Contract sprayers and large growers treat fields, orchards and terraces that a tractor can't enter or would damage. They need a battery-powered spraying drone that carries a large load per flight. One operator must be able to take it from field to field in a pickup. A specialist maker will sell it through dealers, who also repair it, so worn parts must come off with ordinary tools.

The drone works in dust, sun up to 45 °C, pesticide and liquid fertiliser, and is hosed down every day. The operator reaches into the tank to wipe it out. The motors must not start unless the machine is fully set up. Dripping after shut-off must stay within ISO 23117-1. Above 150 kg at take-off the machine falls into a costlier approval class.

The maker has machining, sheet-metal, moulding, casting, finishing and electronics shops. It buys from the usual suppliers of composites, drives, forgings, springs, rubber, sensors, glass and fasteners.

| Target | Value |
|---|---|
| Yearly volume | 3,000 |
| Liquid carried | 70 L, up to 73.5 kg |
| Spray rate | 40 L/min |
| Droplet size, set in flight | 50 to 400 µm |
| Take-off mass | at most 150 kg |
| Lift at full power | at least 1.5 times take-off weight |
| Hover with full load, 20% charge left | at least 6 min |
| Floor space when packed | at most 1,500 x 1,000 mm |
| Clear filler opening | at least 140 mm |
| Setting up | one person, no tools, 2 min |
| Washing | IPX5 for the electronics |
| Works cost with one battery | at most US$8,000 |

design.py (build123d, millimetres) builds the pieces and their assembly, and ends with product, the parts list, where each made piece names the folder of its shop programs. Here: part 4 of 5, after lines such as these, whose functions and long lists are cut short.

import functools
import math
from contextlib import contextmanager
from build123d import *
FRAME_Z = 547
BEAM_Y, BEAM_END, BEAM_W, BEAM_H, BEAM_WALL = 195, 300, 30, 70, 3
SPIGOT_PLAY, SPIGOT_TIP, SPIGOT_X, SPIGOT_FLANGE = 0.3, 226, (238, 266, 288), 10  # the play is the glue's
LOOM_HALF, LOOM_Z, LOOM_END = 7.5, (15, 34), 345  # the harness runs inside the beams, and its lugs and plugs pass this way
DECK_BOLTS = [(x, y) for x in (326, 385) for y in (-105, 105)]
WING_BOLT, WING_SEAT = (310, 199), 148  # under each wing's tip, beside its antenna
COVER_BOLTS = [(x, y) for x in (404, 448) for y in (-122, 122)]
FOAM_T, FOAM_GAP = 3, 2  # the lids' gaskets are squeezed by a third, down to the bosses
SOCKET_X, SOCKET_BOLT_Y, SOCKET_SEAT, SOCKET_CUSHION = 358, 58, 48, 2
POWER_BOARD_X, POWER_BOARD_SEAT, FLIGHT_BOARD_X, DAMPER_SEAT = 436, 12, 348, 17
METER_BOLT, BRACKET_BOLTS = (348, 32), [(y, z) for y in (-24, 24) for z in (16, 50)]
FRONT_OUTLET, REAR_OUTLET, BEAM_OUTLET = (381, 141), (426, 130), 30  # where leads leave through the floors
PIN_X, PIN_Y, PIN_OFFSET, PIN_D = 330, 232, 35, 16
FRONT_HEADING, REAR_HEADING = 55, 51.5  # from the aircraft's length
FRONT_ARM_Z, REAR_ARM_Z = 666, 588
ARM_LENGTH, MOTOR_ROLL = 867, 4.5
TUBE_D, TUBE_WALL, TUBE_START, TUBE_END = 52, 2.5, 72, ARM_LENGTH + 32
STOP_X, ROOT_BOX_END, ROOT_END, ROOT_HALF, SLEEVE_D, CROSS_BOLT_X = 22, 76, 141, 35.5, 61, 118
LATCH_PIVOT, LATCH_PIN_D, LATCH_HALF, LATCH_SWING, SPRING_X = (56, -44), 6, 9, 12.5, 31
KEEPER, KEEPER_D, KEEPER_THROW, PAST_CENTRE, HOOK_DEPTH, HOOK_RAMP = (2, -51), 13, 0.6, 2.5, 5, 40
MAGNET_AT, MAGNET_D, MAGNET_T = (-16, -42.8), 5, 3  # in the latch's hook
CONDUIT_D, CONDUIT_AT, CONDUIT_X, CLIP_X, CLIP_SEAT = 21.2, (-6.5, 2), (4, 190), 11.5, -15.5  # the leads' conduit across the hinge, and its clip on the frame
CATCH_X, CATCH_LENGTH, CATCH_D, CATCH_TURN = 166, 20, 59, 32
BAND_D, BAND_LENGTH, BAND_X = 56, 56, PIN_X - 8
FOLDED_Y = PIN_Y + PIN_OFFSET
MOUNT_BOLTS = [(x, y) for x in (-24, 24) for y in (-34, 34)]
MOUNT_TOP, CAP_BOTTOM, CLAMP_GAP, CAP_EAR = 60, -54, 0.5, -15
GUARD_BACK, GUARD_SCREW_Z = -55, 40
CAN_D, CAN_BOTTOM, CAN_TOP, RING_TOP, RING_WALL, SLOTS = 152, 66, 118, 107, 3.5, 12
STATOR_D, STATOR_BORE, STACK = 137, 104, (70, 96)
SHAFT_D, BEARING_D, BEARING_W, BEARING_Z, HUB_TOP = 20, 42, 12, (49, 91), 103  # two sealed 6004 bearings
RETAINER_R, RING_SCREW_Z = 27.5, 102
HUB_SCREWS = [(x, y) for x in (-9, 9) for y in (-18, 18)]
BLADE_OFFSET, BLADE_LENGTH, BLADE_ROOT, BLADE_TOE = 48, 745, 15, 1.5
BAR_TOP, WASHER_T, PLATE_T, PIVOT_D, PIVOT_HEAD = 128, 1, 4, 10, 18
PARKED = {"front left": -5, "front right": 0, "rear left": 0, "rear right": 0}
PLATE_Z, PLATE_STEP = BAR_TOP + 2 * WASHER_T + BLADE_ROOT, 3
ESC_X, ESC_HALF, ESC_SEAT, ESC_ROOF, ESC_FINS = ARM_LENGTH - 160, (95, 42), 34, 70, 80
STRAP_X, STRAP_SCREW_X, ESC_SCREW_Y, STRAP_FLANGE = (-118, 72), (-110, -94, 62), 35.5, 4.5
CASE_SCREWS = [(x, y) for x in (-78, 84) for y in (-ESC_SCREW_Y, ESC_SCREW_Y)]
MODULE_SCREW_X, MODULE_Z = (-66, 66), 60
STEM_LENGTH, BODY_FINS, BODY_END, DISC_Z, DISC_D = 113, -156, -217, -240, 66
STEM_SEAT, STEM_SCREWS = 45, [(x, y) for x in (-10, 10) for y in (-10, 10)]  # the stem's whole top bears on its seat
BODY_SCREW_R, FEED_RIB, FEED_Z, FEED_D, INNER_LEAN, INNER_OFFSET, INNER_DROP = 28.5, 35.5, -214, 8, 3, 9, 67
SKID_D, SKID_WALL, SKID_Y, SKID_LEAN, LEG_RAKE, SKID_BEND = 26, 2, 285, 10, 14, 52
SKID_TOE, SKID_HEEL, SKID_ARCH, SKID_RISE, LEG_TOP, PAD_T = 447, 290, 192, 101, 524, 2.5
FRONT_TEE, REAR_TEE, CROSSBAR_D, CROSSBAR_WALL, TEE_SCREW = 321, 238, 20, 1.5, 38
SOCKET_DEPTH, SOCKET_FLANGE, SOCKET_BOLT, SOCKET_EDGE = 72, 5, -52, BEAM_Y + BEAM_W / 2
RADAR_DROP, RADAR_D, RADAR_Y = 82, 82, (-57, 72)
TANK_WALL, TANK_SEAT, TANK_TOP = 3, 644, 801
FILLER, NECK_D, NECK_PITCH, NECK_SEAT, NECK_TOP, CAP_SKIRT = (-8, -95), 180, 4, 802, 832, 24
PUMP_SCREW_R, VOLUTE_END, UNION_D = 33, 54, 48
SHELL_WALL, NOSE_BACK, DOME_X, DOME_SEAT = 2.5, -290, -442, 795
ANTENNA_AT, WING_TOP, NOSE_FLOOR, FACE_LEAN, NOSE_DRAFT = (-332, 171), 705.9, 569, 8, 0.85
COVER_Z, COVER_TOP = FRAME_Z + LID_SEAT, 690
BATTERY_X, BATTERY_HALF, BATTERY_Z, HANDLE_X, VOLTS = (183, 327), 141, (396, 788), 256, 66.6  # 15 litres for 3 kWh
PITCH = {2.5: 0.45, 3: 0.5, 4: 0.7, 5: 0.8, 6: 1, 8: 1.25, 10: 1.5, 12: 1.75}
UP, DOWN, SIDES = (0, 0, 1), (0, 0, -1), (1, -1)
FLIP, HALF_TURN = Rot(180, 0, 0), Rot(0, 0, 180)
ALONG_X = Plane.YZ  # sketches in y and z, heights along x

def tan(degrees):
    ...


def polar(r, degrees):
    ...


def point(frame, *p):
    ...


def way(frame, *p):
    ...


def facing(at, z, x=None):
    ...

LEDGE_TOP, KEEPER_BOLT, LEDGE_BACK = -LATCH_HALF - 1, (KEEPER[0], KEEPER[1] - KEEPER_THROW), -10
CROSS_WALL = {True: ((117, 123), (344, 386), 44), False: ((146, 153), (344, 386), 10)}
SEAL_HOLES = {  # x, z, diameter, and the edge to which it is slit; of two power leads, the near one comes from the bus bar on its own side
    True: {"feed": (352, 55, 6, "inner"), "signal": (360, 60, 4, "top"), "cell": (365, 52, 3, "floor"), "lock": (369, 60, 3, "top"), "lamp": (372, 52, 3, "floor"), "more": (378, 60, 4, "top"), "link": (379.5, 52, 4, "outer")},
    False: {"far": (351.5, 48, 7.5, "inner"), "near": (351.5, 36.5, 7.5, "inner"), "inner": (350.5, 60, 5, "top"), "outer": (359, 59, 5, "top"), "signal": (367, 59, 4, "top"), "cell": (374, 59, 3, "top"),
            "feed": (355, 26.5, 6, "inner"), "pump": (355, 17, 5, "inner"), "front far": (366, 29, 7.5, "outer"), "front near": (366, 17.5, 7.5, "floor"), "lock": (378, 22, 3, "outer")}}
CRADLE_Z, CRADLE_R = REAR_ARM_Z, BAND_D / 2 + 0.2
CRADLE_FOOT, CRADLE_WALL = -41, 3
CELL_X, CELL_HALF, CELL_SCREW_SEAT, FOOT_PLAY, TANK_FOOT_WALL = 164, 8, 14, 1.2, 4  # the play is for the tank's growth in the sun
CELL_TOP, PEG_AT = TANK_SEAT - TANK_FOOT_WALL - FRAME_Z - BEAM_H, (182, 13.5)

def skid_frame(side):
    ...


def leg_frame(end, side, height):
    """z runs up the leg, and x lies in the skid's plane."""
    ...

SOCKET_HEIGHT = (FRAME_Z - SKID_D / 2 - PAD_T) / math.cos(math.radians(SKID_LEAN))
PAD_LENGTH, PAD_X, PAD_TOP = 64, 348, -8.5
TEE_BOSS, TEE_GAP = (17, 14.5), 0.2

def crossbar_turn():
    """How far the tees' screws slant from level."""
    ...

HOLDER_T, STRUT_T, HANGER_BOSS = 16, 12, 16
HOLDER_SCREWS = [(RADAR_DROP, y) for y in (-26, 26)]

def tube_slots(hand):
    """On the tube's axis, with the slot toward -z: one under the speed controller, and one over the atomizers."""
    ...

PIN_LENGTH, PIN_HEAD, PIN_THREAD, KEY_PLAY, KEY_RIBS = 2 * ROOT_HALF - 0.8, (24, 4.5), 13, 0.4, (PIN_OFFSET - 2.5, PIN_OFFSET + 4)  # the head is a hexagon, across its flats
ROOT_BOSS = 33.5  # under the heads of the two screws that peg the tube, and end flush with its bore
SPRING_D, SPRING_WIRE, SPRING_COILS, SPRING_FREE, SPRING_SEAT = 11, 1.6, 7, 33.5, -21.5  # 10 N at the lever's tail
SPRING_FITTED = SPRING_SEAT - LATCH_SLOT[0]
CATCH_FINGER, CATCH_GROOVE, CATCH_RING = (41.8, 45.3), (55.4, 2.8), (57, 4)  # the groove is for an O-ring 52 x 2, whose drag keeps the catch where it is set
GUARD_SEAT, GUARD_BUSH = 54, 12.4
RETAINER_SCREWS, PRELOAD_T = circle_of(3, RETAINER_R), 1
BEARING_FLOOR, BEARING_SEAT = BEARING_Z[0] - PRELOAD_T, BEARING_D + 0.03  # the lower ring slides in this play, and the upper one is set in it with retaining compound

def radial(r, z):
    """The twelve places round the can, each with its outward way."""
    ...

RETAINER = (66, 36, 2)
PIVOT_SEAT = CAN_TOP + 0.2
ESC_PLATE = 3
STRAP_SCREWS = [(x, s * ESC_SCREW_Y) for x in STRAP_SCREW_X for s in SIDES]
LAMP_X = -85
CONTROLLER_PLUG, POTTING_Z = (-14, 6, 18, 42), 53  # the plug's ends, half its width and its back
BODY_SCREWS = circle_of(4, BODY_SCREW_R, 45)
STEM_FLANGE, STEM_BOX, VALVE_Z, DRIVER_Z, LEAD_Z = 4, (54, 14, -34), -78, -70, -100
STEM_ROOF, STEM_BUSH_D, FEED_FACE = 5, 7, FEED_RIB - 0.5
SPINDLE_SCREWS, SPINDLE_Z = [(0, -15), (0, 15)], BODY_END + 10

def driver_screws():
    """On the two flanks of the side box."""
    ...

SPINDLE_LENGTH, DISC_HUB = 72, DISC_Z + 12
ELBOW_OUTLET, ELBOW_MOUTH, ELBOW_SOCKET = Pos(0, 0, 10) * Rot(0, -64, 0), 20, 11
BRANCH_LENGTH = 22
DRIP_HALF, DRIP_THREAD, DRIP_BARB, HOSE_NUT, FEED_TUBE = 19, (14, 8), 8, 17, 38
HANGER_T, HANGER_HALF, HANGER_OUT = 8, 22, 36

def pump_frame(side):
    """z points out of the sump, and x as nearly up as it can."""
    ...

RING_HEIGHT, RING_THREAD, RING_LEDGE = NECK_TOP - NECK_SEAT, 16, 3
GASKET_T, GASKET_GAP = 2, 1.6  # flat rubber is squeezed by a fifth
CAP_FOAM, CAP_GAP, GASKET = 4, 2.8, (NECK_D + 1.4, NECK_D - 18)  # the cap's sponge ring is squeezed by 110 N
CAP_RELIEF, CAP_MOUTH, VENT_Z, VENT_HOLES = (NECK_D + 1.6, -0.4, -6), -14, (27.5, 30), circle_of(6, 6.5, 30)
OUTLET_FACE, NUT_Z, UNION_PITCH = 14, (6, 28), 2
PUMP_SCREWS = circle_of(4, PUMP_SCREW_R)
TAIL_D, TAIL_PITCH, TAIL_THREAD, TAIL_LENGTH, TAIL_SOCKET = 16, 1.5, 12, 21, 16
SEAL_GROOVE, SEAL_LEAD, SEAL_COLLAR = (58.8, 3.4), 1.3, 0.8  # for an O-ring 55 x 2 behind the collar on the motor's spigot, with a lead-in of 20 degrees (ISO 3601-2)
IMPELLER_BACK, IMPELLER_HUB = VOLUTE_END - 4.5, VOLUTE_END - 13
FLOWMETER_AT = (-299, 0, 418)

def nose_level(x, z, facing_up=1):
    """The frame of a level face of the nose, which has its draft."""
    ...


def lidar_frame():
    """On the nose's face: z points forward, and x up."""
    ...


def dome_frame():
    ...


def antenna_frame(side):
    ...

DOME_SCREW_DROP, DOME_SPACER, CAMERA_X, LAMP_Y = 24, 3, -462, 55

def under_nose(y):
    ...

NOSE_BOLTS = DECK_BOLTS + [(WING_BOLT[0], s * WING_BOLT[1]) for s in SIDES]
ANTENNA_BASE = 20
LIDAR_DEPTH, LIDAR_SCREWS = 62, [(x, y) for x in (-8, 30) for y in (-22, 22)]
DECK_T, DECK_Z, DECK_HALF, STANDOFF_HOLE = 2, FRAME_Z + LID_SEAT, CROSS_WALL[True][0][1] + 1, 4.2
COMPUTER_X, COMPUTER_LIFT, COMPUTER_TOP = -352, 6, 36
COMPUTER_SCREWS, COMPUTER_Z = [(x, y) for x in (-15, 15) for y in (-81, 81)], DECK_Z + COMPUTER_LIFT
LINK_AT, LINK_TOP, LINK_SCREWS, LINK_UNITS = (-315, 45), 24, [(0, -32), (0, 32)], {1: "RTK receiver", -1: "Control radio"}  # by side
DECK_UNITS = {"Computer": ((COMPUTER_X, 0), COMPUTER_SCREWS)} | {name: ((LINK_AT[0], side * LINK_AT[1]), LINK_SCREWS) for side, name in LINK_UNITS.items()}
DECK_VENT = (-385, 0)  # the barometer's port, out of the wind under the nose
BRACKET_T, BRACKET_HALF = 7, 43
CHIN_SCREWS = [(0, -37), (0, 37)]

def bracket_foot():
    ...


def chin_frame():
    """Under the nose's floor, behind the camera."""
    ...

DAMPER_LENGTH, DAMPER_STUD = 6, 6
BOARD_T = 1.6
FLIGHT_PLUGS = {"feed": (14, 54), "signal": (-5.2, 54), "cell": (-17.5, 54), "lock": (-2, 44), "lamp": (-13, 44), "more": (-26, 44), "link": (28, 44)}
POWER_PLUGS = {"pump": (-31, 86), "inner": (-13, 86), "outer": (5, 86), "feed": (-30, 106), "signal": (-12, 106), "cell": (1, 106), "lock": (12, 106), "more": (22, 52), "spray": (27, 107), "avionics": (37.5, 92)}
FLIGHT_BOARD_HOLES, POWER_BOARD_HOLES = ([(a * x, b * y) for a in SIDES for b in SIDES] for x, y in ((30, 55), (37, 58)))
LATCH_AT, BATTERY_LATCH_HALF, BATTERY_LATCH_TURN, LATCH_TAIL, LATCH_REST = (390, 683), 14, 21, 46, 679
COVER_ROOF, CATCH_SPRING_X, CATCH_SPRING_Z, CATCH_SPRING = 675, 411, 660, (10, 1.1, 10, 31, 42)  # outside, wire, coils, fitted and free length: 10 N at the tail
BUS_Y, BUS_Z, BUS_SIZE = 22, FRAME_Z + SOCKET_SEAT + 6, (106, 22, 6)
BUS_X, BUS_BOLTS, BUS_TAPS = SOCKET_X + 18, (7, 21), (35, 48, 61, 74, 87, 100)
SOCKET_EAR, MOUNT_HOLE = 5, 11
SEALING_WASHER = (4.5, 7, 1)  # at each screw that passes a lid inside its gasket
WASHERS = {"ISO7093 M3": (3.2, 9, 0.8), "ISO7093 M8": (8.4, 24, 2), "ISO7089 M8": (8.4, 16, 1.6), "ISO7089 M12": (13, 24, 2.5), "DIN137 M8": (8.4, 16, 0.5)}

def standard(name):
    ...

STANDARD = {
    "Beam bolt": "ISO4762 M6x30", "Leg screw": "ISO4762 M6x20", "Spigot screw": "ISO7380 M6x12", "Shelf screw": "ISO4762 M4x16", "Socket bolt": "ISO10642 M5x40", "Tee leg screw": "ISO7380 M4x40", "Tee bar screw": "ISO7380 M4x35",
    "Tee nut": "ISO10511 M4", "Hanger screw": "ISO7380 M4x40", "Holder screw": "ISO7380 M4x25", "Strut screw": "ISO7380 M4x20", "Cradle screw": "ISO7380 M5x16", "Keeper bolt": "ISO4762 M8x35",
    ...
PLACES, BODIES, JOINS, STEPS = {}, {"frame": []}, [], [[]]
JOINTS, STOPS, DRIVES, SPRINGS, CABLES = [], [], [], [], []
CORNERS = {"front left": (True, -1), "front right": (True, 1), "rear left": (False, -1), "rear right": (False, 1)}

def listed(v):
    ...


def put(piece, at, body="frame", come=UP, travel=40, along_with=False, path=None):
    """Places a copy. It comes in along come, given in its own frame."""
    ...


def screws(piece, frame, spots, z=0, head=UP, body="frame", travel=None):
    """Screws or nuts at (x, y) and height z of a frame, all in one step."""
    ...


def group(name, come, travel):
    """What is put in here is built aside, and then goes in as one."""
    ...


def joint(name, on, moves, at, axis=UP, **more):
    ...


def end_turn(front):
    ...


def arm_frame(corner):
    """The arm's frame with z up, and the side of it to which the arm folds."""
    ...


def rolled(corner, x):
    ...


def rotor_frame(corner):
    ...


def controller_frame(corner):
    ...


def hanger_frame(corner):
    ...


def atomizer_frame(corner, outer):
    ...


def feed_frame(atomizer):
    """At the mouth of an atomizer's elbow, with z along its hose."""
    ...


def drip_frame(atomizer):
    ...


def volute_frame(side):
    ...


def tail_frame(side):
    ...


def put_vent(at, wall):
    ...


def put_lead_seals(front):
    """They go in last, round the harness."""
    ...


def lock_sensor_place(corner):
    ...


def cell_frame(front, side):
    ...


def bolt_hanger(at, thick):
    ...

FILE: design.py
def build_gear():
    skids = {1: put("Skid", skid_frame(1))}
    bars = {end: Pos(0, -leg_frame(end, 1, height).position.Y, 0) * Pos(leg_frame(end, 1, height).position) for end, height in ((-1, FRONT_TEE), (1, REAR_TEE))}
    for end, height in ((-1, FRONT_TEE), (1, REAR_TEE)):
        with group(f"crossbar {end}", (0, -1, 0), 30):
            put("Rear crossbar" if end > 0 else "Front crossbar", bars[end] * Rot(0, -end * crossbar_turn(), 0))
            if end > 0:
                holder, strut = (bars[end] * facing((0, y, 0), (0, s, 0), DOWN) for y, s in ((RADAR_Y[1], 1), (RADAR_Y[0], -1)))
                put("Radar holder", holder, travel=170)
                bolt_hanger(holder, HOLDER_T)
                put("Rear radar", holder * Pos(RADAR_DROP, 0, 0) * FLIP)
                screws("Holder screw", holder, HOLDER_SCREWS, HOLDER_T)
                put("Radar strut", strut, travel=185)
                bolt_hanger(strut, STRUT_T)
                screws("Strut screw", strut, [(RADAR_DROP, 0)], STRUT_T)
        for side in SIDES[:1]:
            build_tee(end, side, height)
    skids[-1] = put("Skid", skid_frame(-1), come=(0, -1, 0))
    for end, height in ((-1, FRONT_TEE), (1, REAR_TEE)):
        build_tee(end, -1, height)
    for side in SIDES:
        for end in SIDES:
            JOINS.append([put("Foot pad", Pos(end * PAD_X, side * SKID_Y, SKID_D / 2 + PAD_T), come=DOWN, travel=12), skids[side], "glue"])
            at = end_turn(end < 0) * leg_frame(1, end * side, SOCKET_HEIGHT)
            put("Right leg socket" if end == side else "Left leg socket", at, travel=70)
            screws("Socket bolt", at, [(19.6, 0, SOCKET_BOLT)], head=(1, 0, 0))


def build_tee(end, side, height):
    leg = leg_frame(end, side, height)
    at = facing(leg.position, Vector(0, -side, 0).cross(way(leg, *UP)), (0, -side, 0))
    put("Right tee half", at, travel=25)
    put("Left tee half", at * FLIP, travel=25)
    at = at if way(at, *UP).X < 0 else at * FLIP
    for piece, x, z in (("Tee leg screw", 0, TEE_BOSS[0]), ("Tee bar screw", TEE_SCREW, TEE_BOSS[1])):
        screws(piece, at, [(x, 0)], z)
        screws("Tee nut", at, [(x, 0)], -z, DOWN)


def build_motor(corner, at):
    arm, rotor = corner + " arm", corner + " rotor"
    foot, rings = put("Motor foot", at, arm), []
    put("Preload spring", at * Pos(0, 0, BEARING_FLOOR), arm, travel=60)
    for z in BEARING_Z:  # the lower one slides in its seat, and the spring pushes it up
        outer = put("Bearing outer ring", at * Pos(0, 0, z), arm, travel=60)
        rings.append(put("Bearing inner ring", at * Pos(0, 0, z), rotor, along_with=True))
        if z == BEARING_Z[0]:
            put("Bearing spacer", at * Pos(0, 0, z + BEARING_W), rotor, travel=50)
    put("Bearing retainer", at * Pos(0, 0, HUB_TOP), arm, travel=10)
    screws("Retainer screw", at, RETAINER_SCREWS, HUB_TOP + RETAINER[2], body=arm)
    stator = put("Stator", at, arm, travel=45)
    at = rotor_frame(corner)
    with group(corner + " can", way(at, *UP), 60):
        bell, shaft = put("Motor bell", at, rotor), put("Motor shaft", at, rotor, travel=75)
        ring = put("Rotor ring", at, rotor, DOWN, 55)
        for spot, out in radial(CAN_D / 2, RING_SCREW_Z):
            screws("Ring screw", at, [spot], head=out, body=rotor)
        magnets = put("Magnet ring", at, rotor, DOWN, 40)
    put("Shaft washer", at * Pos(0, 0, BEARING_Z[0] - 2.5), rotor, DOWN, 10)
    screws("Shaft screw", at, [(0, 0)], BEARING_Z[0] - 2.5, DOWN, rotor)
    JOINS.extend([[outer, foot, "glue"], [stator, foot, "glue"], [shaft, bell, "press"], [magnets, ring, "glue"], *([inner, shaft, "press"] for inner in rings)])
    joint(rotor, arm, rotor, at, (0, 0, -arm_frame(corner)[1]))
    DRIVES.append({"joint": rotor, "by": [stator, magnets], "rated": 28, "peak": 52, "speed": 2150 * 6})


def build_propeller(corner):
    at, hand, rotor = rotor_frame(corner), arm_frame(corner)[1], corner + " rotor"
    with group(corner + " propeller", way(at, *UP), 20):
        put("Hub bar", at, rotor)
        put("Hub block", at, rotor, travel=20)
        for s, letter in zip((hand, -hand), "AB"):
            pivot, name = at * Pos(0, s * BLADE_OFFSET, 0), f"{corner} blade {letter}"
            put("Blade bolt", pivot * Pos(0, 0, PIVOT_SEAT), rotor, DOWN, 50)
            washer = put("Blade washer", pivot * Pos(0, 0, BAR_TOP), rotor)
            blade_at = pivot * Pos(0, 0, BAR_TOP + WASHER_T + BLADE_ROOT / 2) * Rot(0, 0, 180 + s * BLADE_TOE)
            copy = put("Clockwise blade" if hand > 0 else "Anticlockwise blade", blade_at, name, path=[(0, 0, 42), (0, -s * 60, 0)])
            put("Blade washer", pivot * Pos(0, 0, PLATE_Z - WASHER_T), rotor)
            joint(name, rotor, name, pivot * Pos(0, 0, BAR_TOP), (0, 0, -s), range=BLADE_RANGE[letter], holds_by=[washer, copy], after={f"{corner} blade {'B' if letter == 'A' else 'A'}": BLADE_OPEN})
        put("Hub plate", at * Pos(0, 0, PLATE_Z), rotor, travel=20)
        for piece, z in (("Nut washer", 0), ("Blade spring", 1.6), ("Blade nut", 2.1)):
            screws(piece, at, [(0, s * BLADE_OFFSET) for s in SIDES], PLATE_Z + PLATE_T + z, body=rotor, travel=16)
    screws("Hub screw", at, HUB_SCREWS, PLATE_Z + PLATE_STEP + PLATE_T, body=rotor)


BLADE_OPEN, BLADE_RANGE = 90 + BLADE_TOE, {"A": [-19.5, 206], "B": [-23, 202.5]}  # each way a blade ends on the hub's block


def clamp_hub(at, z, body):
    screws("Shaft end washer", at, [(0, 0)], z, DOWN, body)
    screws("Shaft end screw", at, [(0, 0)], z - WASHERS[STANDARD["Shaft end washer"]][2], DOWN, body)


def branch_frame(atomizer):
    """At the tee's lower mouth, with z along the outer atomizer's hose."""
    return atomizer * facing((STEM_BOX[0] + 77.7, 0, VALVE_Z - 16), DOWN, (1, 0, 0))


def build_atomizer(corner, outer):
    at, arm, name = atomizer_frame(corner, outer), corner + " arm", f"{corner} {'outer' if outer else 'inner'} disc"
    sideways = lambda x, z: at * facing((x, 0, z), (1, 0, 0), DOWN)
    with group(name + " stem", way(at, *DOWN), 20):
        stem = put("Atomizer stem", at, arm)
        JOINS.extend([put("Stem bush", at * Pos(x, y, -STEM_ROOF) * FLIP, arm, travel=STEM_LENGTH + 5), stem, "press"] for x, y in STEM_SCREWS)
        put("Atomizer driver", at, arm, DOWN, 85)
        for k, spot in enumerate(driver_screws()):
            put("Driver screw", at * spot, arm, travel=12, along_with=k % 2)
        if outer:
            valve = put("Spray valve", sideways(STEM_BOX[0] - 0.3, VALVE_Z), arm, travel=15)
            JOINS.append([put("Branch valve", branch_frame(at), arm, travel=15), valve, "press"])
            put("Thin nut", sideways(STEM_BOX[0] - 3.1, VALVE_Z) * FLIP, arm, path=[(0, 0, 9), (45, 0, 0)])
    screws("Stem screw", at, STEM_SCREWS, -STEM_ROOF - 1, DOWN, arm, STEM_LENGTH + 12)
    with group(name + " head", way(at, *DOWN), 20):
        put("Atomizer body", at, arm)
        motor = put("Atomizer motor", at * Pos(0, 0, SPINDLE_Z), arm, travel=130)
        rotor = put("Atomizer rotor", at * Pos(0, 0, SPINDLE_Z), name, along_with=True)
        screws("Spindle screw", at, SPINDLE_SCREWS, SPINDLE_Z - 4, DOWN, arm, 30)
        put("Spray disc", at, name, DOWN, 15)
        clamp_hub(at, DISC_Z + 4, name)
        elbow = put("Feed elbow", sideways(FEED_FACE, FEED_Z), arm, travel=12)
    for x, y in BODY_SCREWS:
        put("Body screw", at * Pos(x, y, STEM_FLANGE - STEM_LENGTH), arm, path=[(0, 0, 45), (0, 3 * y, 0)])
    if not outer:
        with group(name + " drip stop", way(feed_frame(at), *UP), 13):
            tube = put("Feed tube", feed_frame(at) * Pos(0, 0, -ELBOW_SOCKET), arm)
            valve = put("Drip stop", drip_frame(at), arm, travel=12)
            for turn in (FLIP, Location()):
                put("Hose nut", drip_frame(at) * turn * Pos(0, 0, DRIP_HALF), arm, travel=FEED_TUBE + 12)
        JOINS.extend([[tube, elbow, "press"], [tube, valve, "press"]])
    joint(name, arm, name, at * Pos(0, 0, SPINDLE_Z), DOWN)
    DRIVES.append({"joint": name, "by": [motor, rotor], "rated": 0.32, "peak": 0.42, "speed": 14000 * 6})


def build_arm(corner):
    (at, hand), (front, side) = arm_frame(corner), CORNERS[corner]
    arm, latch, motor, esc = corner + " arm", corner + " latch", rolled(corner, ARM_LENGTH), controller_frame(corner)
    root_at, catch = at if hand > 0 else at * FLIP, corner + " catch"
    with group(arm, way(at, 1, 0, 0), 45):
        root = put("Arm root", root_at, arm)
        tube = put("Right-hand arm tube" if hand > 0 else "Left-hand arm tube", at, arm, (1, 0, 0), 90)
        for s in SIDES:
            screws("Root bolt", root_at, [(CROSS_BOLT_X, 0)], s * ROOT_BOSS, (0, 0, s), arm)
        JOINS.extend([put("Slot trim", at * slot, arm, DOWN, 10), tube, "glue"] for slot in tube_slots(hand)[:1 if front else 2])
        seat = root_at * facing((SPRING_X, SPRING_SEAT, 0), (0, -1, 0))
        spring = put("Latch spring", seat, arm, travel=15)
        lever = put("Arm latch", root_at, latch, (0, -1, 0), 25)
        JOINS.extend([[tube, root, "glue"], [put("Latch pin", root_at * Pos(*LATCH_PIVOT, -15), arm, travel=35), root, "press"]])
        JOINS.append([put("Lock magnet", at * Pos(MAGNET_AT[0], hand * MAGNET_AT[1], 0.1 - LATCH_HALF), latch, DOWN, 8), lever, "glue"])
        collar, slide = root_at * Location(ALONG_X) * Pos(0, 0, CATCH_X), TUBE_END - CATCH_X + 15
        JOINS.append([put("Catch ring", collar * Pos(0, 0, -0.2) * FLIP, arm, DOWN, slide), tube, "glue"])
        guard = put("Safety catch", collar, catch, travel=slide)
        drag = put("Catch O-ring", collar * Pos(0, 0, CATCH_LENGTH - CATCH_GROOVE[1] / 2), arm, travel=slide)
        JOINS.append([put("Catch ring", collar * Pos(0, 0, CATCH_LENGTH + 0.2), arm, travel=slide), tube, "glue"])
        if front:
            band = put("Arm band", at * facing((BAND_X, 0, 0), (1, 0, 0)), arm, travel=610)
            JOINS.append([band, tube, "glue"])
        with group(corner + " controller", way(esc, *UP), 35):
            case = put("Controller case", esc, arm)
            put("Controller module", esc, arm, DOWN, 50)
            put("Controller plug", esc, arm, along_with=True)
            screws("Module screw", esc, [(x, 0) for x in MODULE_SCREW_X], MODULE_Z - 2, DOWN, arm, 35)
            JOINS.append([put("Position lamp", esc * Pos(LAMP_X, 0, ESC_ROOF), arm, travel=15), case, "glue"])
            saddle = put("Controller saddle", esc, arm, DOWN, 10)
            screws("Case screw", esc, CASE_SCREWS, ESC_SEAT - ESC_PLATE, DOWN, arm, 45)
        strap = put("Controller strap", esc, arm, DOWN, 35)
        hung = [] if front else [(x, -hand * ESC_SCREW_Y) for x in STRAP_SCREW_X[:2]]
        screws("Strap screw", esc, [spot for spot in STRAP_SCREWS if spot not in hung], -STRAP_FLANGE, DOWN, arm)
        if hung:
            put("Atomizer hanger", hanger_frame(corner), arm, path=[(0, 1, -8), (0, 30, 0)])
            screws("Angle screw", esc, hung, -STRAP_FLANGE - HANGER_T, DOWN, arm)
        mount = put("Motor mount", motor, arm, travel=35)
        cap = put("Mount cap", motor, arm, DOWN, 35)
        with group(corner + " motor", way(motor, *UP), 35):
            build_motor(corner, motor)
        screws("Mount bolt", motor, MOUNT_BOLTS, CAP_EAR, DOWN, arm)
        put("Motor guard", motor, arm, (1, 0, 0), 135)
        for s in SIDES:
            put("Guard bush", motor * facing((0, s * GUARD_SEAT, GUARD_SCREW_Z), (0, s, 0)), arm, travel=60)
            screws("Guard screw", motor, [(0, s * (GUARD_SEAT + 1), GUARD_SCREW_Z)], head=(0, s, 0), body=arm, travel=60)
        JOINS.extend([[saddle, tube, "clamp"], [strap, tube, "clamp"], [mount, tube, "glue"], [cap, tube, "glue"]])
        if not front:
            build_atomizer(corner, True)
            build_atomizer(corner, False)
    pin, frame = at * Pos(0, hand * PIN_OFFSET, PIN_LENGTH / 2), "Front frame-1" if front else "Rear frame-1"
    put("Hinge pin", pin * Rot(0, 0, 30), arm, travel=80)
    put("Pin washer", pin * Pos(0, 0, -PIN_LENGTH - 2), arm, DOWN, 8)
    screws("Pin screw", pin, [(0, 0)], -PIN_LENGTH - 2, DOWN, arm)
    ledge = at * Pos(KEEPER[0], hand * KEEPER[1], LEDGE_TOP) * Rot(0, 0, 90 - 90 * hand)
    keeper = put("Keeper", ledge, travel=25)
    screws("Keeper bolt", ledge, [(0, -KEEPER_THROW)], -2 * LEDGE_TOP)
    fold = 180 - (FRONT_HEADING if front else REAR_HEADING)
    first = {catch: CATCH_TURN, latch: LATCH_SWING, corner + " rotor": stowed(corner)}
    if not front:
        ahead = corner.replace("rear", "front")
        first |= {ahead + " catch": CATCH_TURN, ahead + " latch": LATCH_SWING, ahead + " rotor": stowed(ahead), ahead + " arm": 180 - FRONT_HEADING}
    else:
        first[corner.replace("front", "rear") + " rotor"] = -180
    joint(arm, "frame", arm, root_at * Pos(0, PIN_OFFSET, 0), range=[0, fold], after=first, holds_by=[lever, keeper])
    joint(latch, arm, latch, root_at * Pos(*LATCH_PIVOT, 0), DOWN, range=[0, LATCH_SWING], after={catch: CATCH_TURN})
    joint(catch, arm, catch, collar, range=[0, CATCH_TURN], holds_by=[drag, guard])
    cradle = (3 + side) // 2
    STOPS.extend([{"joint": arm, "at": 0, "between": [root, frame]}, {"joint": arm, "at": fold, "between": [band, f"Arm cradle-{cradle}"] if front else [tube, f"Cradle liner-{cradle}"]},
                  {"joint": latch, "at": 0, "between": [lever, keeper]}, {"joint": latch, "at": LATCH_SWING, "between": [lever, root]}, *({"joint": catch, "at": end, "between": [guard, lever]} for end in (0, CATCH_TURN))])
    SPRINGS.append({"copy": spring, "from": [arm, listed(seat.position)], "to": [latch, listed(point(seat, 0, 0, SPRING_FITTED))]})


SWUNG, STOWED = {True: -8, False: -26}, {True: -2, False: -9}


def stowed(corner, angles=SWUNG):
    """The folded blades are turned outward while an arm swings, and then back to lie along it."""
    return angles[CORNERS[corner][0]] + arm_frame(corner)[1] * PARKED[corner]

def build_tank():
    with group("tank", UP, 400):
        tank = put("Tank", Location())
        for side, name in ((-1, "left pump"), (1, "right pump")):
            at = volute_frame(side)
            with group(name + " outlet", way(at, *UP), 15):
                outlet = put("Tank outlet", at)
                put("Pump nut", at, come=DOWN, travel=35)
            JOINS.append([outlet, tank, "weld"])
        cells = [(front, side) for front in (False, True) for side in SIDES]
        feet = [put("Tank foot", cell_frame(*cell), come=DOWN, travel=20) for cell in cells]
        ring, top = put("Filler ring", Pos(*FILLER, NECK_SEAT), travel=10), Pos(*FILLER, NECK_TOP + CAP_GAP)
        JOINS.extend([piece, tank, "weld"] for piece in (*feet, ring))
        JOINS.append([put("Filler strainer", Pos(*FILLER, NECK_SEAT + RING_LEDGE), travel=125), ring, "rests"])
        with group("cap", UP, 35):
            cap = put("Filler cap", top)
            JOINS.append([put("Vent valve", top * Pos(0, 0, VENT_Z[0]), come=DOWN, travel=60), cap, "snap"])
            JOINS.append([put("Filler gasket", top * Pos(0, 0, -CAP_FOAM), come=DOWN, travel=30), cap, "snap"])
    JOINS.extend([foot, f"Load cell-{k}", "rests"] for k, foot in enumerate(feet, 1))
    for front, side in cells:
        screws("Tank screw", cell_frame(front, side), [(PEG_AT[0], side * CELL_HALF, PEG_AT[1])], head=(0, side, 0), travel=25)
    for side, name in ((-1, "left pump"), (1, "right pump")):
        at, back = volute_frame(side), volute_frame(side) * Pos(0, 0, VOLUTE_END)
        put("Union seal", at * Pos(0, 0, OUTLET_FACE + GASKET_GAP / 2 - GASKET_T / 2), travel=25)
        with group(name, way(at, *UP), 20):
            motor, rotor = put("Pump motor", back), put("Pump rotor", back, name, along_with=True)
            put("Pump seal", back * Pos(0, 0, -(SEAL_GROOVE[1] + SEAL_COLLAR) / 2), come=DOWN, travel=20)
            put("Impeller", at, name, DOWN, 20)
            clamp_hub(at, IMPELLER_HUB, name)
            put("Pump volute", at, come=DOWN, travel=25)
            screws("Pump screw", back, PUMP_SCREWS, 4, travel=75)
            put("Hose tail", tail_frame(side), travel=TAIL_THREAD + 4)
        joint(name, "frame", name, back, DOWN)
        DRIVES.append({"joint": name, "by": [motor, rotor], "rated": 0.3, "peak": 0.5, "speed": 10000 * 6})


FLIGHT_BOARD_AT, POWER_BOARD_AT = Pos(-FLIGHT_BOARD_X, 0, FRAME_Z + DAMPER_SEAT + DAMPER_LENGTH), Pos(POWER_BOARD_X, 0, FRAME_Z + POWER_BOARD_SEAT)


def put_gasket(piece, on, x, z, come):
    """A self-adhesive foam gasket, in the gap that starts at z."""
    JOINS.append([put(piece, Pos(x, 0, z - (FOAM_T - FOAM_GAP) / 2), come=come, travel=15), on, "glue"])


def seal_screw_holes(spots, z, travel):
    """A sealing washer on each of a lid's holes. Gives the height at which the screws bear."""
    for k, spot in enumerate(spots):
        put("Sealing washer", Pos(*spot, z), travel=travel, along_with=k > 0)
    return z + SEALING_WASHER[2]


def build_nose():
    put("Flowmeter", Location(), come=(-1, 0, -0.4), travel=40)
    screws("Meter screw", Location(), [(-METER_BOLT[0], s * METER_BOLT[1]) for s in SIDES], FRAME_Z - 4, DOWN)
    for x, y in FLIGHT_BOARD_HOLES:
        put("Board damper", FLIGHT_BOARD_AT * Pos(x, y, -DAMPER_LENGTH), travel=70)
    put("Flight board", FLIGHT_BOARD_AT, travel=60)
    screws("Board nut", FLIGHT_BOARD_AT, FLIGHT_BOARD_HOLES, BOARD_T)
    put("Lidar bracket", Location(), come=(-1, 0, 0), travel=20)
    screws("Bracket screw", bracket_foot(), [(z, y) for y, z in BRACKET_BOLTS], BRACKET_T)
    put("Lidar", lidar_frame(), travel=15)
    screws("Lidar screw", lidar_frame(), LIDAR_SCREWS, -LIDAR_DEPTH - BRACKET_T, DOWN)
    put_lead_seals(True)
    with group("sensor deck", UP, 100):
        deck = put("Sensor deck", Pos(0, 0, DECK_Z))
        for piece, (at, spots) in DECK_UNITS.items():
            unit = Pos(*at, COMPUTER_Z)
            JOINS.extend([put("Board standoff", unit * Pos(x, y, -COMPUTER_LIFT), come=DOWN, travel=15), deck, "press"] for x, y in spots)
            put(piece, unit, travel=40)
            screws("Computer screw", unit, spots, 3)
        put_vent(Pos(*DECK_VENT, DECK_Z + DECK_T), DECK_T)
        put_gasket("Deck gasket", deck, 0, DECK_Z - FOAM_GAP, DOWN)
    seat = seal_screw_holes([(-x, y) for x, y in DECK_BOLTS], DECK_Z + DECK_T, 10)
    for x, y in DECK_BOLTS:
        put("Long pillar" if x == DECK_BOLTS[0][0] else "Short pillar", Pos(-x, y, seat), travel=15)
    for s in SIDES:
        put("Wing pillar", Pos(-WING_BOLT[0], s * WING_BOLT[1], FRAME_Z + WING_SEAT), travel=15)
    with group("nose", (-1, 0, 0), 250):
        put("Nose shell", Location())
        put("Top radar", dome_frame(), travel=40)
        for s in SIDES:
            put("Radar spacer", dome_frame() * facing((0, s * 44, -DOME_SCREW_DROP), (0, s, 0), (1, 0, 0)), come=(1, 0, 0), travel=160)
            screws("Radar screw", dome_frame(), [(0, s * 50.4, -DOME_SCREW_DROP)], head=(0, s, 0))
            put("Antenna base", antenna_frame(s), travel=10)
            put("Satellite antenna", antenna_frame(s) * Pos(0, 0, ANTENNA_BASE), travel=35)
            screws("Stud nut", antenna_frame(s), [(0, 0)], -SHELL_WALL, DOWN)
            put("Work lamp", under_nose(s * (LAMP_Y + 8)), come=DOWN, travel=15)
            screws("Thin nut", under_nose(s * (LAMP_Y + 8)), [(0, 0)], SHELL_WALL)
        put("Camera", under_nose(0), come=DOWN, travel=15)
        screws("Stud nut", under_nose(0), [(0, 0)], SHELL_WALL)
    for x, y in NOSE_BOLTS:
        screws("Cover screw", Pos(nose_level(-x, WING_TOP + 2).position), [(0, y)], 0.05)
    screws("Cover screw", chin_frame(), CHIN_SCREWS, head=DOWN)


def lug_frame(side, k):
    """The leads from the plus bar leave it to the right, those from the minus bar to the left."""
    return Pos(BUS_X + BUS_TAPS[k], side * BUS_Y, BUS_Z + BUS_SIZE[2]) * Rot(0, 0, 90 * side)


FEEDS = {"spray": ("Feed lug", "Feed fuse", 6.5, 7.6), "avionics": ("Small lug", "Avionics fuse", 3, 4.4)}  # lug, fuse, lead and barrel
FUSE_LENGTH = 36


def feed_lead(pole, name):
    """The corners of a lead from one of a bar's last two lugs to the power board."""
    start, foot = point(lug_frame(pole, len(CORNERS) + list(FEEDS).index(name)), 24, 0, FEEDS[name][3] / 2), on_plug(False, pole, name)
    return [start, Vector(foot.X, foot.Y, start.Z), foot]


def fuse_frame(name):
    a, b, _ = feed_lead(1, name)
    return facing(a, b - a, UP) * Pos(0, 0, FUSE_LENGTH / 2 + 1)


def build_supply():
    put("Power board", POWER_BOARD_AT, travel=70)
    screws("Board screw", POWER_BOARD_AT, POWER_BOARD_HOLES, BOARD_T)
    at = Pos(SOCKET_X, 0, FRAME_Z + SOCKET_SEAT)
    with group("socket", UP, 40):
        socket = put("Battery socket", at)
        for side in SIDES:
            put("Socket blade", at * Pos(0, side * BUS_Y, 0), along_with=True)
        JOINS.extend([put("Socket mount", at * Pos(0, side * SOCKET_BOLT_Y, 0), travel=12), socket, "snap"] for side in SIDES)
    screws("Battery socket screw", at, [(0, s * SOCKET_BOLT_Y) for s in SIDES], SOCKET_EAR + SOCKET_CUSHION)
    put_gasket("Socket gasket", socket, SOCKET_X, COVER_TOP - SHELL_WALL - FOAM_GAP, UP)
    for side in SIDES:
        bar = Pos(BUS_X, side * BUS_Y, BUS_Z)
        put("Bus bar", bar, travel=20)
        screws("Bus bolt", bar, [(x, 0) for x in BUS_BOLTS], BUS_SIZE[2])
        for k, piece in enumerate(["Cable lug"] * len(CORNERS) + [feed[0] for feed in FEEDS.values()]):
            put(piece, lug_frame(side, k), travel=15)
            screws("Lug screw", lug_frame(side, k), [(0, 0)], 2)
    for name, feed in FEEDS.items():
        put(feed[1], fuse_frame(name), come=(1, 0, 0), travel=60)
    put_lead_seals(False)
    with group("cover", UP, 110):
        put_gasket("Cover gasket", put("Rear cover", Location()), 0, COVER_Z - FOAM_GAP, DOWN)
    screws("Cover screw", Location(), COVER_BOLTS, seal_screw_holes(COVER_BOLTS, COVER_Z + SHELL_WALL, 65), travel=70)


def build_battery():
    lift = TANK_TOP + 5 - BATTERY_Z[0]
    pack = put("Battery", Location(), "battery", travel=lift)
    cover, pivot, seat = "Rear cover-1", Pos(LATCH_AT[0], 0, LATCH_AT[1]), Pos(CATCH_SPRING_X, 0, CATCH_SPRING_Z)
    spring, latch = put("Battery spring", seat, travel=20), put("Battery latch", pivot, "battery latch", path=[(12, 0, 0), (0, 0, 70)])
    JOINS.append([put("Battery latch pin", pivot * facing((0, -20, 0), (0, 1, 0)), travel=45), cover, "press"])
    joint("battery latch", "frame", "battery latch", pivot, (0, 1, 0), range=[0, BATTERY_LATCH_TURN])
    STOPS.extend({"joint": "battery latch", "at": end, "between": [latch, cover]} for end in (0, BATTERY_LATCH_TURN))
    SPRINGS.append({"copy": spring, "from": ["frame", listed(seat.position)], "to": ["battery latch", listed(point(seat, 0, 0, CATCH_SPRING[3]))]})
    joint("battery", "frame", "battery", Pos(sum(BATTERY_X) / 2, 0, FRAME_Z), type="slide", range=[0, lift], comes_out=True, holds_by="hand", after={"battery latch": BATTERY_LATCH_TURN})
    STOPS.append({"joint": "battery", "at": 0, "between": [pack, "Battery shelf-1"]})


def copies(piece, shape=None):
    shape = shape or standard(STANDARD[piece])
    return [at * shape for at in PLACES[piece]]


# Cables and hoses. Each runs through a list of corners, which it rounds.
RUBBER, RED, CLEAR_HOSE = "black rubber", "#b3261e plastic", "#b9b6a8 plastic"
POWER_D, SIGNAL_D, SPRAY_D, HOSE_D = 7.5, 4, 5, 12
# A lead's radius and angle in the conduit, and the angle at which it starts its coil
LANES = {"near": (4.6, 270, 215), "far": (4.6, 158, 168), "signal": (2, 34, 128), "outer": (5.75, 84, 98), "inner": (5.75, -16, 66)}
HOSE_LANE, CONDUIT_HELD = (11, 0), CLIP_X + 6
# The leads cross each hinge in a corrugated conduit, to whose ends they are tied. The frame's clip holds one end. The other slides 95 mm in the tube as the arm folds,
# and pushes the leads back as it opens; a loose coil behind it takes up that length.
COIL_X, COIL_R, COIL_PITCH, COIL_TURNS = 240, 15.5, 92, 4
LOOM = {"front far": (3.3, 28), "front near": (3.3, 20.2), "feed": (-4, 29), "pump": (-4, 19.5), "antenna": (-4.5, 24)}  # y and z in the beam
LOOM_RISE, CROSSINGS = 17, {"far": [(437, 110), (424, 110)], "front far": [(462, 111), (448, 111)]}  # x and z at which a far lead from the plus and from the minus bar crosses the middle
# The corners of each lead in the +y half of a tray: between its board and the seal, and in the open corner
INSIDE = {
    False: {"near": [(411, 54, 64), (351.5, 138, 36.5)], "far": [(363, 115, 56), (351.5, 139, 48)], "front near": [(437, 56, 64), (406, 92, 41), (366, 136, 17.5)],
            "front far": [(431, 68, 69), (401, 95, 47), (366, 128, 29)], "inner": [(423, 86, 39), (410, 96, 50), (350.5, 137, 60)], "outer": [(441, 86, 38), (426, 95, 43), (359, 137, 59)],
            "pump": [(405, 86, 38), (373, 115, 28), (355, 140, 17)], "feed": [(406, 106, 38), (372, 125, 42), (355, 133, 26.5)], "signal": [(424, 106, 38), (400, 116, 48), (367, 139, 59)],
            "cell": [(437, 106, 38), (404, 112, 51), (374, 138, 59)], "lock": [(448, 106, 38), (427, 123, 26), (407, 129, 24), (378, 139, 22)]},
    True: {"feed": [(334, 54, 44), (352, 108, 55)], "signal": [(351, 54, 44), (360, 114, 60)], "cell": [(364, 54, 44), (365, 113, 52)], "lock": [(350, 44, 44), (362, 85, 55), (369, 115, 60)],
           "lamp": [(361, 44, 44), (363, 55, 49), (372, 113, 52)], "more": [(374, 44, 44), (378, 114, 60)], "link": [(320, 44, 40), (328, 68, 38), (372, 92, 44), (379.5, 113, 52)]}}
OUTSIDE = {
    False: {"near": [(351.5, 165, 36.5)], "far": [(351.5, 165, 48)], "inner": [(350.5, 160, 60)], "outer": [(359, 160, 59)], "signal": [(367, 160, 59), (363, 174, 67), (349, 186, 62)],
            "cell": [(374, 161, 59), (371, 170, 74), (336, 183, 80), (310, 195, 82)], "feed": [(355, 184, 26.5)], "pump": [(355, 184, 17)], "front far": [(366, 186, 29)], "front near": [(361, 188, 15)],
            "lock": [(378, 157, 22)]},
    True: {"front far": [(357, 195, 41), (347, 179, 112)], "front near": [(363, 189, 34), (359, 191, 92)], "feed": [(352, 128, 55), (361, 190, 36)], "signal": [(360, 136, 60), (346, 162, 122), (349, 190, 131)],
           "cell": [(365, 131, 52), (357, 137, 94), (309, 153, 106), (309, 186, 82)], "lock": [(369, 126, 60), (370, 139, 68)], "lamp": [(372, 130, 52), (375, 134, 66), (389, 122, 75)],
           "pump": [(352, 186, 19), (358, 164, 21), (379, 139, 44)], "antenna": [(369, 162, 42), (375, 123, 80), (353, 90, 125)], "more": [(378, 140, 60), (407, 121, 107)],
           "camera": [(380, 141, 62), (370, 90, 132)], "link": [(379.5, 128, 52), (390, 146, 56), (384, 146, 100), (345, 130, 122), (313, 122, 114), (315, 98, 91)]}}


def route(d, finish, *legs, widest=3.5, coiled=()):
    """legs: a body and its corners, then the next body and its corners. A corner of no body only shapes a free span.
    widest: the bends' radius in diameters, if there is room. coiled: a stretch given point by point."""
    corners = [(body, Vector(p)) for body, points in zip(legs[::2], legs[1::2]) for p in points]
    runs = [b[1] - a[1] for a, b in zip(corners, corners[1:])]
    ways = [run.normalized() for run in runs]
    needs = [0, *(tan(a.get_angle(b) / 2) for a, b in zip(ways, ways[1:])), 0]
    through = [(*corners[0], ways[0])]
    for k, (body, p) in enumerate(corners[1:-1], 1):
        radius = min(runs[k - 1].length / (needs[k - 1] + needs[k] + 1e-6), runs[k].length / (needs[k] + needs[k + 1] + 1e-6), widest * d)
        through += [(body, p + ways[k + step] * ((1 + 2 * step) * radius * needs[k]), ways[k + step]) for step in (-1, 0)]
    through.append((*corners[-1], ways[-1]))
    through = [a for a, b in zip(through, through[1:]) if a[0] and (a[1] - b[1]).length > 2] + through[-1:]
    if coiled:
        k = next(k for k, (_, p, _) in enumerate(through) if (p - coiled[0][1]).dot(coiled[-1][1] - coiled[0][1]) > 0)
        through[k:k] = coiled
    CABLES.append({"d": d, "finish": finish, "through": [[body, listed(p), listed(along)] for body, p, along in through]})


def in_tray(front, side, *points):
    return [Vector(-x if front else x, side * y, FRAME_Z + z) for x, y, z in points]


def in_arm(corner, *points):
    """y counts toward the hinge pin."""
    at, hand = arm_frame(corner)
    return [point(at, x, hand * y, z) for x, y, z in points]


def under_arm(corner, *points):
    at, hand = rolled(corner, 0), arm_frame(corner)[1]
    return [point(at, x, hand * y, z) for x, y, z in points]


def on_plug(front, side, name):
    x, y = (FLIGHT_PLUGS if front else POWER_PLUGS)[name]
    return point(FLIGHT_BOARD_AT if front else POWER_BOARD_AT, x, side * y, BOARD_T)


def out_of_tray(front, side, name, start=None, beyond=None):
    """From a board's plug, or from start, through the lead seal into the open corner."""
    x, z, *_ = SEAL_HOLES[front][name]
    seal = [(x, y, z) for y in CROSS_WALL[front][0]]
    return (start or [on_plug(front, side, name)]) + in_tray(front, side, *INSIDE[front][name], *seal, *(beyond or OUTSIDE[front][name]))


def from_lug(pole, name, to):
    """Out of a lug toward the side to, over the bars if it has to cross them."""
    start = point(lug_frame(pole, ("near", "far", "front near", "front far").index(name)), 24, 0, 4.5)
    if pole == to:
        return [start]
    turn, (x, z) = start + Vector(0, pole * 24, 0), CROSSINGS[name][pole < 0]
    return [start, turn, Vector(turn.X, turn.Y, FRAME_Z + z), Vector(x, 0, FRAME_Z + z)]


def in_beam(side, name):
    """From the rear tray to the front one, over the cradle's lower rivet nut."""
    y, z = LOOM[name]
    rear, front = (in_tray(end, side, (LOOM_END - 4, BEAM_Y + y, z), (SPIGOT_TIP - 40, BEAM_Y + y, z)) for end in (False, True))
    return rear + in_tray(False, side, (0, BEAM_Y + y, z + LOOM_RISE)) + front[::-1]


def along_arm(corner, lane, d, finish, lead, end, widest=3.5):
    """From the frame through the conduit, round the coil, and on to the corners of end."""
    (*place, first), (at, hand), arm, coiled = LANES[lane], arm_frame(corner), corner + " arm", []
    y, z, _ = Vector(CONDUIT_AT) + Vector(polar(*place))
    for k in range(4 * COIL_TURNS + 1):
        (a, b), x = polar(COIL_R, first + 90 * k), COIL_X + COIL_PITCH * k / 4
        coiled.append((arm, point(at, x, hand * a, b), way(at, COIL_PITCH / 2 / math.pi, -hand * b, a).normalized()))
    frame, inside = (in_arm(corner, *((x, y, z) for x in xs)) for xs in ((CONDUIT_X[0] - 14, CONDUIT_HELD), (STOP_X + 8, CONDUIT_X[1])))
    route(d, finish, "frame", lead + frame, arm, inside + in_arm(corner, (ESC_X - 62, *polar(COIL_R - 1, first + 22))) + end, widest=widest, coiled=coiled)


def into_controller(corner, y):
    x0, x1, _, back = CONTROLLER_PLUG
    return [point(controller_frame(corner), (x0 + x1) / 2, arm_frame(corner)[1] * y, z) for z in (15, back)]


def lay_arm(corner):
    (front, side), arm, hand = CORNERS[corner], corner + " arm", arm_frame(corner)[1]
    held, sliding = (in_arm(corner, *((x, *CONDUIT_AT) for x in xs)) for xs in ((CONDUIT_X[0], CONDUIT_HELD), (STOP_X + 8, CONDUIT_X[1])))
    route(CONDUIT_D, BLACK, "frame", held, arm, sliding)
    for pole, finish in ((1, RED), (-1, RUBBER)):
        lane, y = ("near", -10) if pole == side else ("far", -1)
        name = "front " + lane if front else lane
        lead = out_of_tray(False, side, name, from_lug(pole, name, side))
        if front:
            lead += in_beam(side, name) + in_tray(True, side, *OUTSIDE[True][name])
        along_arm(corner, lane, POWER_D, finish, lead, into_controller(corner, y))
    along_arm(corner, "signal", SIGNAL_D, RUBBER, out_of_tray(front, side, "signal"), into_controller(corner, 8))
    route(3, RUBBER, "frame", out_of_tray(front, side, "lock") + [point(lock_sensor_place(corner), -8, 0, 5)])
    route(2.5, RUBBER, arm, [point(controller_frame(corner), x, 0, z) for x, z in ((-72, MODULE_Z - 1), (LAMP_X, MODULE_Z - 1), (LAMP_X, ESC_ROOF))])
    for k in range(3):
        y, z, x = 7 - 7 * k, 7 + 7 * k, ARM_LENGTH - 61
        route(6, RUBBER, arm, under_arm(corner, (ESC_X + 60, 2 - MODULE_Z, z), (ESC_X + 81, -29, z), (x - 1, -25, z + 11 + 3 * k), (x, y, 44 + 4 * k), (x, y, STACK[0] - 4)))


def lay_spray(corner):
    (_, side), arm, hand = CORNERS[corner], corner + " arm", arm_frame(corner)[1]
    outer, inner, drop = atomizer_frame(corner, True), atomizer_frame(corner, False), ARM_LENGTH - STEM_BOX[0] - 13.7
    x, _, z = FLOWMETER_AT
    # the hose sags under the beam, and takes up the fold there
    hose = [(x, side * 31, z + 84), (x, side * 170, z + 84), (-265, side * 222, 524), (-40, side * 226, 478), (140, side * 222, 486)]
    inlet = point(outer, STEM_BOX[0] + 13.7, 0, VALVE_Z + 30)
    route(HOSE_D, RUBBER, "frame", hose, None, [(240, side * 226, REAR_ARM_Z - 40)] + in_arm(corner, (20, 92, 0)), arm, in_arm(corner, (26.5, 46, 0), (27.5, *HOSE_LANE), (60, *HOSE_LANE), (COIL_X - 30, 12, -3), (COIL_X + 25, 0, 0), (ESC_X - 100, 0, 0)) +
          under_arm(corner, (ESC_X + 5, 3, 0), (drop - 40, 0, 14), (drop, 0, 14)) + [inlet], widest=30)
    into_box = lambda at: [point(at, x, 0, z) for x, z in ((STEM_BOX[0] + 6, LEAD_Z), (34, LEAD_Z), (34, DRIVER_Z))]
    # each atomizer's lead leaves the tube's slot, and has a plug of its own; the outer one's loops back behind the valve
    leads = {"outer": (outer, [(ESC_X + 10, -7, 14), (drop - 30, -12, 6), (drop + 16, -9, 0)], [(drop + 12, -9, -68), (drop - 72, -24, -96), (drop - 76, -28, -146), (drop - 26, -20, -154)], 0.45),
             "inner": (inner, [(ESC_X + 10, 10, 13), (drop - 45, 14, 0), (drop - 8, 10, -2)], [(drop - 8, 10, -76), (drop - 72, 24, -138), (drop - 128, 8, -166)], 0.5)}
    for name, (at, in_tube, hanging, share) in leads.items():
        corners = under_arm(corner, *hanging)
        k = 1 if name == "outer" else 2
        plug = facing(corners[k - 1] + (corners[k] - corners[k - 1]) * share, corners[k] - corners[k - 1])
        put("Inline plug", plug, arm, DOWN)
        along_arm(corner, name, SPRAY_D, RUBBER, out_of_tray(False, side, name), in_arm(corner, *in_tube) + corners[:k] + [plug.position])
        route(SPRAY_D, RUBBER, arm, [plug.position, *corners[k:], *into_box(at)])
    for at in (outer, inner):
        route(4, RUBBER, arm, [point(at, x, 0, z) for x, z in ((28.5, DRIVER_Z), (28.5, LEAD_Z), (0, LEAD_Z), (0, SPINDLE_Z + SPINDLE_LENGTH))])
    route(3, RUBBER, arm, [point(outer, x, -hand * y, z) for x, y, z in ((40, 7, DRIVER_Z), (40, 7, -124), (STEM_BOX[0] + 22, 7, -124), (STEM_BOX[0] + 22, 7, VALVE_Z - 14))])
    route(FEED_D, CLEAR_HOSE, arm, [point(branch_frame(outer), 0, 0, BRANCH_LENGTH + z) for z in (-9, 0, 24)] + [point(feed_frame(outer), 0, 0, z) for z in (45, -ELBOW_SOCKET)], widest=10)
    route(FEED_D, RUBBER, arm, [point(outer, STEM_BOX[0] + 85.7, 0, VALVE_Z), *(point(drip_frame(inner), 0, 0, z) for z in (72, DRIP_HALF + HOSE_NUT))])


def lay_body(side):
    run = lambda d, points, finish=RUBBER, widest=3.5: route(d, finish, "frame", points, widest=widest)
    sided = lambda *points: [Vector(x, side * y, z) for x, y, z in points]
    on_computer = lambda x, y, rise: sided(*((COMPUTER_X + x, y, COMPUTER_Z + COMPUTER_TOP + z) for z in (rise, 0)))
    on_unit = lambda unit, x, rise: [Vector(LINK_AT[0] + x, unit * LINK_AT[1] + side * 16, COMPUTER_Z + LINK_TOP + z) for z in (rise, 0)]
    outlet = lambda dx, dy, z: in_tray(True, side, (FRONT_OUTLET[0] + dx, FRONT_OUTLET[1] + dy, z))
    corner = lambda name: in_tray(True, side, *OUTSIDE[True][name])
    # the feeds of the power board and of the flight board, and the pumps
    for name, (_, _, d, _) in FEEDS.items():
        lead = feed_lead(side, name)
        for part in ([lead[0], fuse_frame(name).position], [fuse_frame(name).position, *lead[1:]]) if side > 0 else (lead,):
            run(d, part, RED if side > 0 else RUBBER)
    run(6, out_of_tray(False, side, "feed") + in_beam(side, "feed") + out_of_tray(True, side, "feed")[::-1])
    a, b = sided((-318, 56, 506), (-300, 46, 400))
    plug = facing(a + (b - a) * 0.38, b - a)
    put("Pump plug", plug)
    run(5, out_of_tray(False, side, "pump") + in_beam(side, "pump") + corner("pump") + outlet(-2, -2, -30) + [a, plug.position])
    run(5, [plug.position, b] + [point(pump_frame(side), *polar(r, -side * 20), VOLUTE_END + 46) for r in (62, 32)], widest=6)
    x, _, z = FLOWMETER_AT
    run(HOSE_D, [point(tail_frame(side), 0, 0, TAIL_LENGTH + far) for far in (-TAIL_SOCKET, 0, 24)] + sided((x, 18, z - 40), (x, 18, z)), CLEAR_HOSE, 10)
    # sensors and lamps
    for front in (False, True):
        run(3, out_of_tray(front, side, "cell") + in_tray(front, side, (BEAM_END - 2, OUTSIDE[front]["cell"][-1][1], BEAM_H + 12)))
    run(3, out_of_tray(True, side, "lamp") + sided((CAMERA_X + 24, LAMP_Y + 16, 625), (CAMERA_X + 2, LAMP_Y + 8, 600)) + [point(under_nose(side * (LAMP_Y + 8)), 0, 0, 9)])
    run(3, [point(antenna_frame(side), 0, 0, z) for z in (-10, -26)] + sided((-310, 112, 682)) + on_unit(1, 5, 34))
    run(3, sided((0, FOLDED_Y - 13, CRADLE_Z + CRADLE_FOOT - 2), (-14, 226, FRAME_Z - 26), (-BEAM_OUTLET, BEAM_Y, FRAME_Z - 18), (-BEAM_OUTLET, BEAM_Y, FRAME_Z + 16), (-70, 185, FRAME_Z + 18),
                 (-140, 185, FRAME_Z + 27)) + in_beam(side, "antenna")[-2:] + corner("antenna") + on_unit(-1, -5, 26))
    run(4, out_of_tray(True, side, "link") + sided((LINK_AT[0], LINK_AT[1] + 27, COMPUTER_Z + 16)))
    if side > 0:
        run(4, [point(lidar_frame(), 30, y, -45) for y in (39, 56)] + sided((-420, 58, 680)) + on_computer(-14, 57, 22))
        run(4, sided((CAMERA_X + 42, 12, 554), (-402, 20, 534)) + outlet(3, 2, -16) + corner("camera") + on_computer(-15, 68, 24))
        run(4, out_of_tray(True, side, "more") + sided((-390, 93, 668)) + on_computer(-5, 68, 18))
        x, y = REAR_OUTLET
        holder = leg_frame(1, 1, REAR_TEE).position
        run(4, [on_plug(False, side, "more")] + in_tray(False, side, (458, 52, 34), (455, 100, 34), (x + 6, y - 16, 34), (x, y, 28), (x, y, -30)) + [point(leg_frame(1, 1, 480), 0, -22, 0), point(leg_frame(1, 1, 430), 0, -16, 0), point(leg_frame(1, 1, REAR_TEE + 30), 28, -16, 0)] +
            [Vector(holder.X + 28, holder.Y - 70, holder.Z - 22)] + [Vector(holder.X, y, holder.Z - RADAR_DROP - 12) for y in (RADAR_Y[1] + 50, RADAR_Y[1])])
    else:
        run(4, sided((LINK_AT[0], LINK_AT[1], COMPUTER_Z + LINK_TOP), (LINK_AT[0], LINK_AT[1], COMPUTER_Z + COMPUTER_TOP + 14)) + on_computer(10, 57, 14))
        run(4, [point(dome_frame(), 0, 0, z) for z in (-34, -54)] + on_computer(-14, 57, 30))
        run(4, out_of_tray(True, side, "more", beyond=[(378, 142, 60)]) + outlet(3, 2, -16) + sided((-350, 24, z + 74), (x - 20, 16, z + 70)))
        run(3, [on_plug(False, side, "more")] + in_tray(False, side, (458, 52, 32), (SOCKET_X, 0, 28), (SOCKET_X, 0, SOCKET_SEAT - 8)))


def lay_cables():
    for corner, (front, _) in CORNERS.items():
        lay_arm(corner)
        if not front:
            lay_spray(corner)
    for side in SIDES:
        lay_body(side)


BLACK, BLACK_METAL, STEEL = "black plastic", "black paint", "stainless steel 304"
CAST, POURED, NYLON, WROUGHT, SPONGE = "aluminium A380", "aluminium A356", "PA6-GF30", "aluminium 6061-T6", "foam"  # the gaskets are closed-cell EPDM sponge

MADE = {
    "Side beam": ("aluminium 6063-T6", BLACK_METAL), "Front frame": (POURED, BLACK_METAL), "Rear frame": (POURED, BLACK_METAL), "Arm cradle": (NYLON, BLACK), "Cradle liner": ("rubber EPDM", "black rubber"),
    "Battery shelf": (WROUGHT, BLACK_METAL), "Skid": (WROUGHT, BLACK_METAL), "Foot pad": ("rubber EPDM", "black rubber"), "Right leg socket": (CAST, BLACK_METAL),
    "Left leg socket": (CAST, BLACK_METAL), "Right tee half": (NYLON, BLACK), "Left tee half": (NYLON, BLACK), "Front crossbar": (WROUGHT, BLACK_METAL), "Rear crossbar": (WROUGHT, BLACK_METAL),
    "Radar holder": (NYLON, BLACK), "Radar strut": (NYLON, BLACK), "Arm root": (CAST, "#2a2a2a paint"), "Hinge pin": ("stainless steel 420", STEEL), "Keeper": (STEEL, STEEL), "Arm latch": (CAST, BLACK_METAL),
    "Latch spring": ("stainless spring steel 301", STEEL), "Arm band": ("rubber EPDM", "black rubber"), "Motor mount": (CAST, BLACK_METAL), "Mount cap": (CAST, BLACK_METAL), "Motor guard": ("foam", "#262626 plastic"),
    "Motor foot": (CAST, BLACK_METAL), "Bearing spacer": (WROUGHT, "aluminium"), "Bearing retainer": (STEEL, STEEL), "Motor bell": (CAST, BLACK_METAL), "Motor shaft": ("stainless steel 303", STEEL),
    "Rotor ring": ("mild steel S235", BLACK_METAL), "Hub bar": ("aluminium 7075-T6", "#242424 paint"), "Hub block": (CAST, "#242424 paint"), "Hub plate": (WROUGHT, "#242424 paint"), "Blade washer": ("acetal (POM)", BLACK), "Controller case": (CAST, "#202226 paint"),
    "Controller saddle": (CAST, BLACK_METAL), "Controller strap": (NYLON, BLACK), "Atomizer hanger": (WROUGHT, BLACK_METAL), "Atomizer stem": (NYLON, BLACK), "Atomizer body": (CAST, BLACK_METAL),
    "Spray disc": ("acetal (POM)", BLACK), "Tank": ("HDPE", "#e9e9e4 plastic"), "Tank outlet": ("HDPE", "#e9e9e4 plastic"), "Filler ring": ("HDPE", "#e9e9e4 plastic"),
    "Filler gasket": (SPONGE, "black rubber"), "Filler cap": ("PP", "#55524e plastic"),
    "Pump nut": ("PP-GF30", BLACK), "Pump volute": ("PP-GF30", BLACK), "Impeller": ("PPS-GF40", BLACK), "Sensor deck": ("aluminium 5052-H32", "aluminium"), "Flight board": ("FR4", "green plastic"),
    "Nose shell": (NYLON, "#a9aaa8 paint"), "Antenna base": ("PC-ABS", "#a9aaa8 paint"), "Power board": ("FR4", "green plastic"), "Bus bar": ("copper", "copper"), "Rear cover": ("PC-ABS V0", "#4a4a4a plastic"),
    "Battery latch": (WROUGHT, BLACK_METAL), "Battery spring": ("stainless spring steel 301", STEEL), "Safety catch": (NYLON, BLACK), "Catch ring": (NYLON, BLACK), "Blade bolt": ("stainless steel 316", STEEL),
    "Tank foot": ("HDPE", "#e9e9e4 plastic"), "Lidar bracket": (WROUGHT, "aluminium"), "Front lead seal": ("rubber EPDM", "black rubber"), "Rear lead seal": ("rubber EPDM", "black rubber"),
    "Deck gasket": (SPONGE, "black rubber"), "Cover gasket": (SPONGE, "black rubber"), "Socket gasket": (SPONGE, "black rubber"),
}


def thread(d, start, end, male=False, pitch=None):
    return {"male": male, "d": d, "pitch": pitch or PITCH[d], "from": list(start), "to": list(end)}


def bought(name, finish, material, grams, *threads):
    return {"bought": name, "finish": finish, "material": material, "grams": grams} | ({"threads": list(threads)} if threads else {})


def pillar_unit(length, stud):
    return bought(f"hexagon pillar M4 x {length}, stud {stud}", "aluminium", "aluminium", round(length / 9), thread(4, (0, 0, 0), (0, 0, -stud), True), thread(4, (0, 0, length), (0, 0, max(length - 12, 2))))


PILLARS = ((86, 10), (85, 10), (10, 8))  # length and stud
CARBON, GREY = "#2b2b2b plastic", "#7d858c plastic"
MOTOR = "frameless outrunner motor 137 x 26, 36 slots and 42 poles, 45 rpm/V, 72 V 12 kW"
SPINDLE, PUMP_MOTOR = "brushless atomizer motor 72 V 500 W", "brushless pump motor with driver and shaft seal 72 V 400 W"
CONTROLLER = "potted sensorless speed controller 18S, 150 A, 300 A peak, PWM and CAN, IP67, with thermal pad and keyed plug"
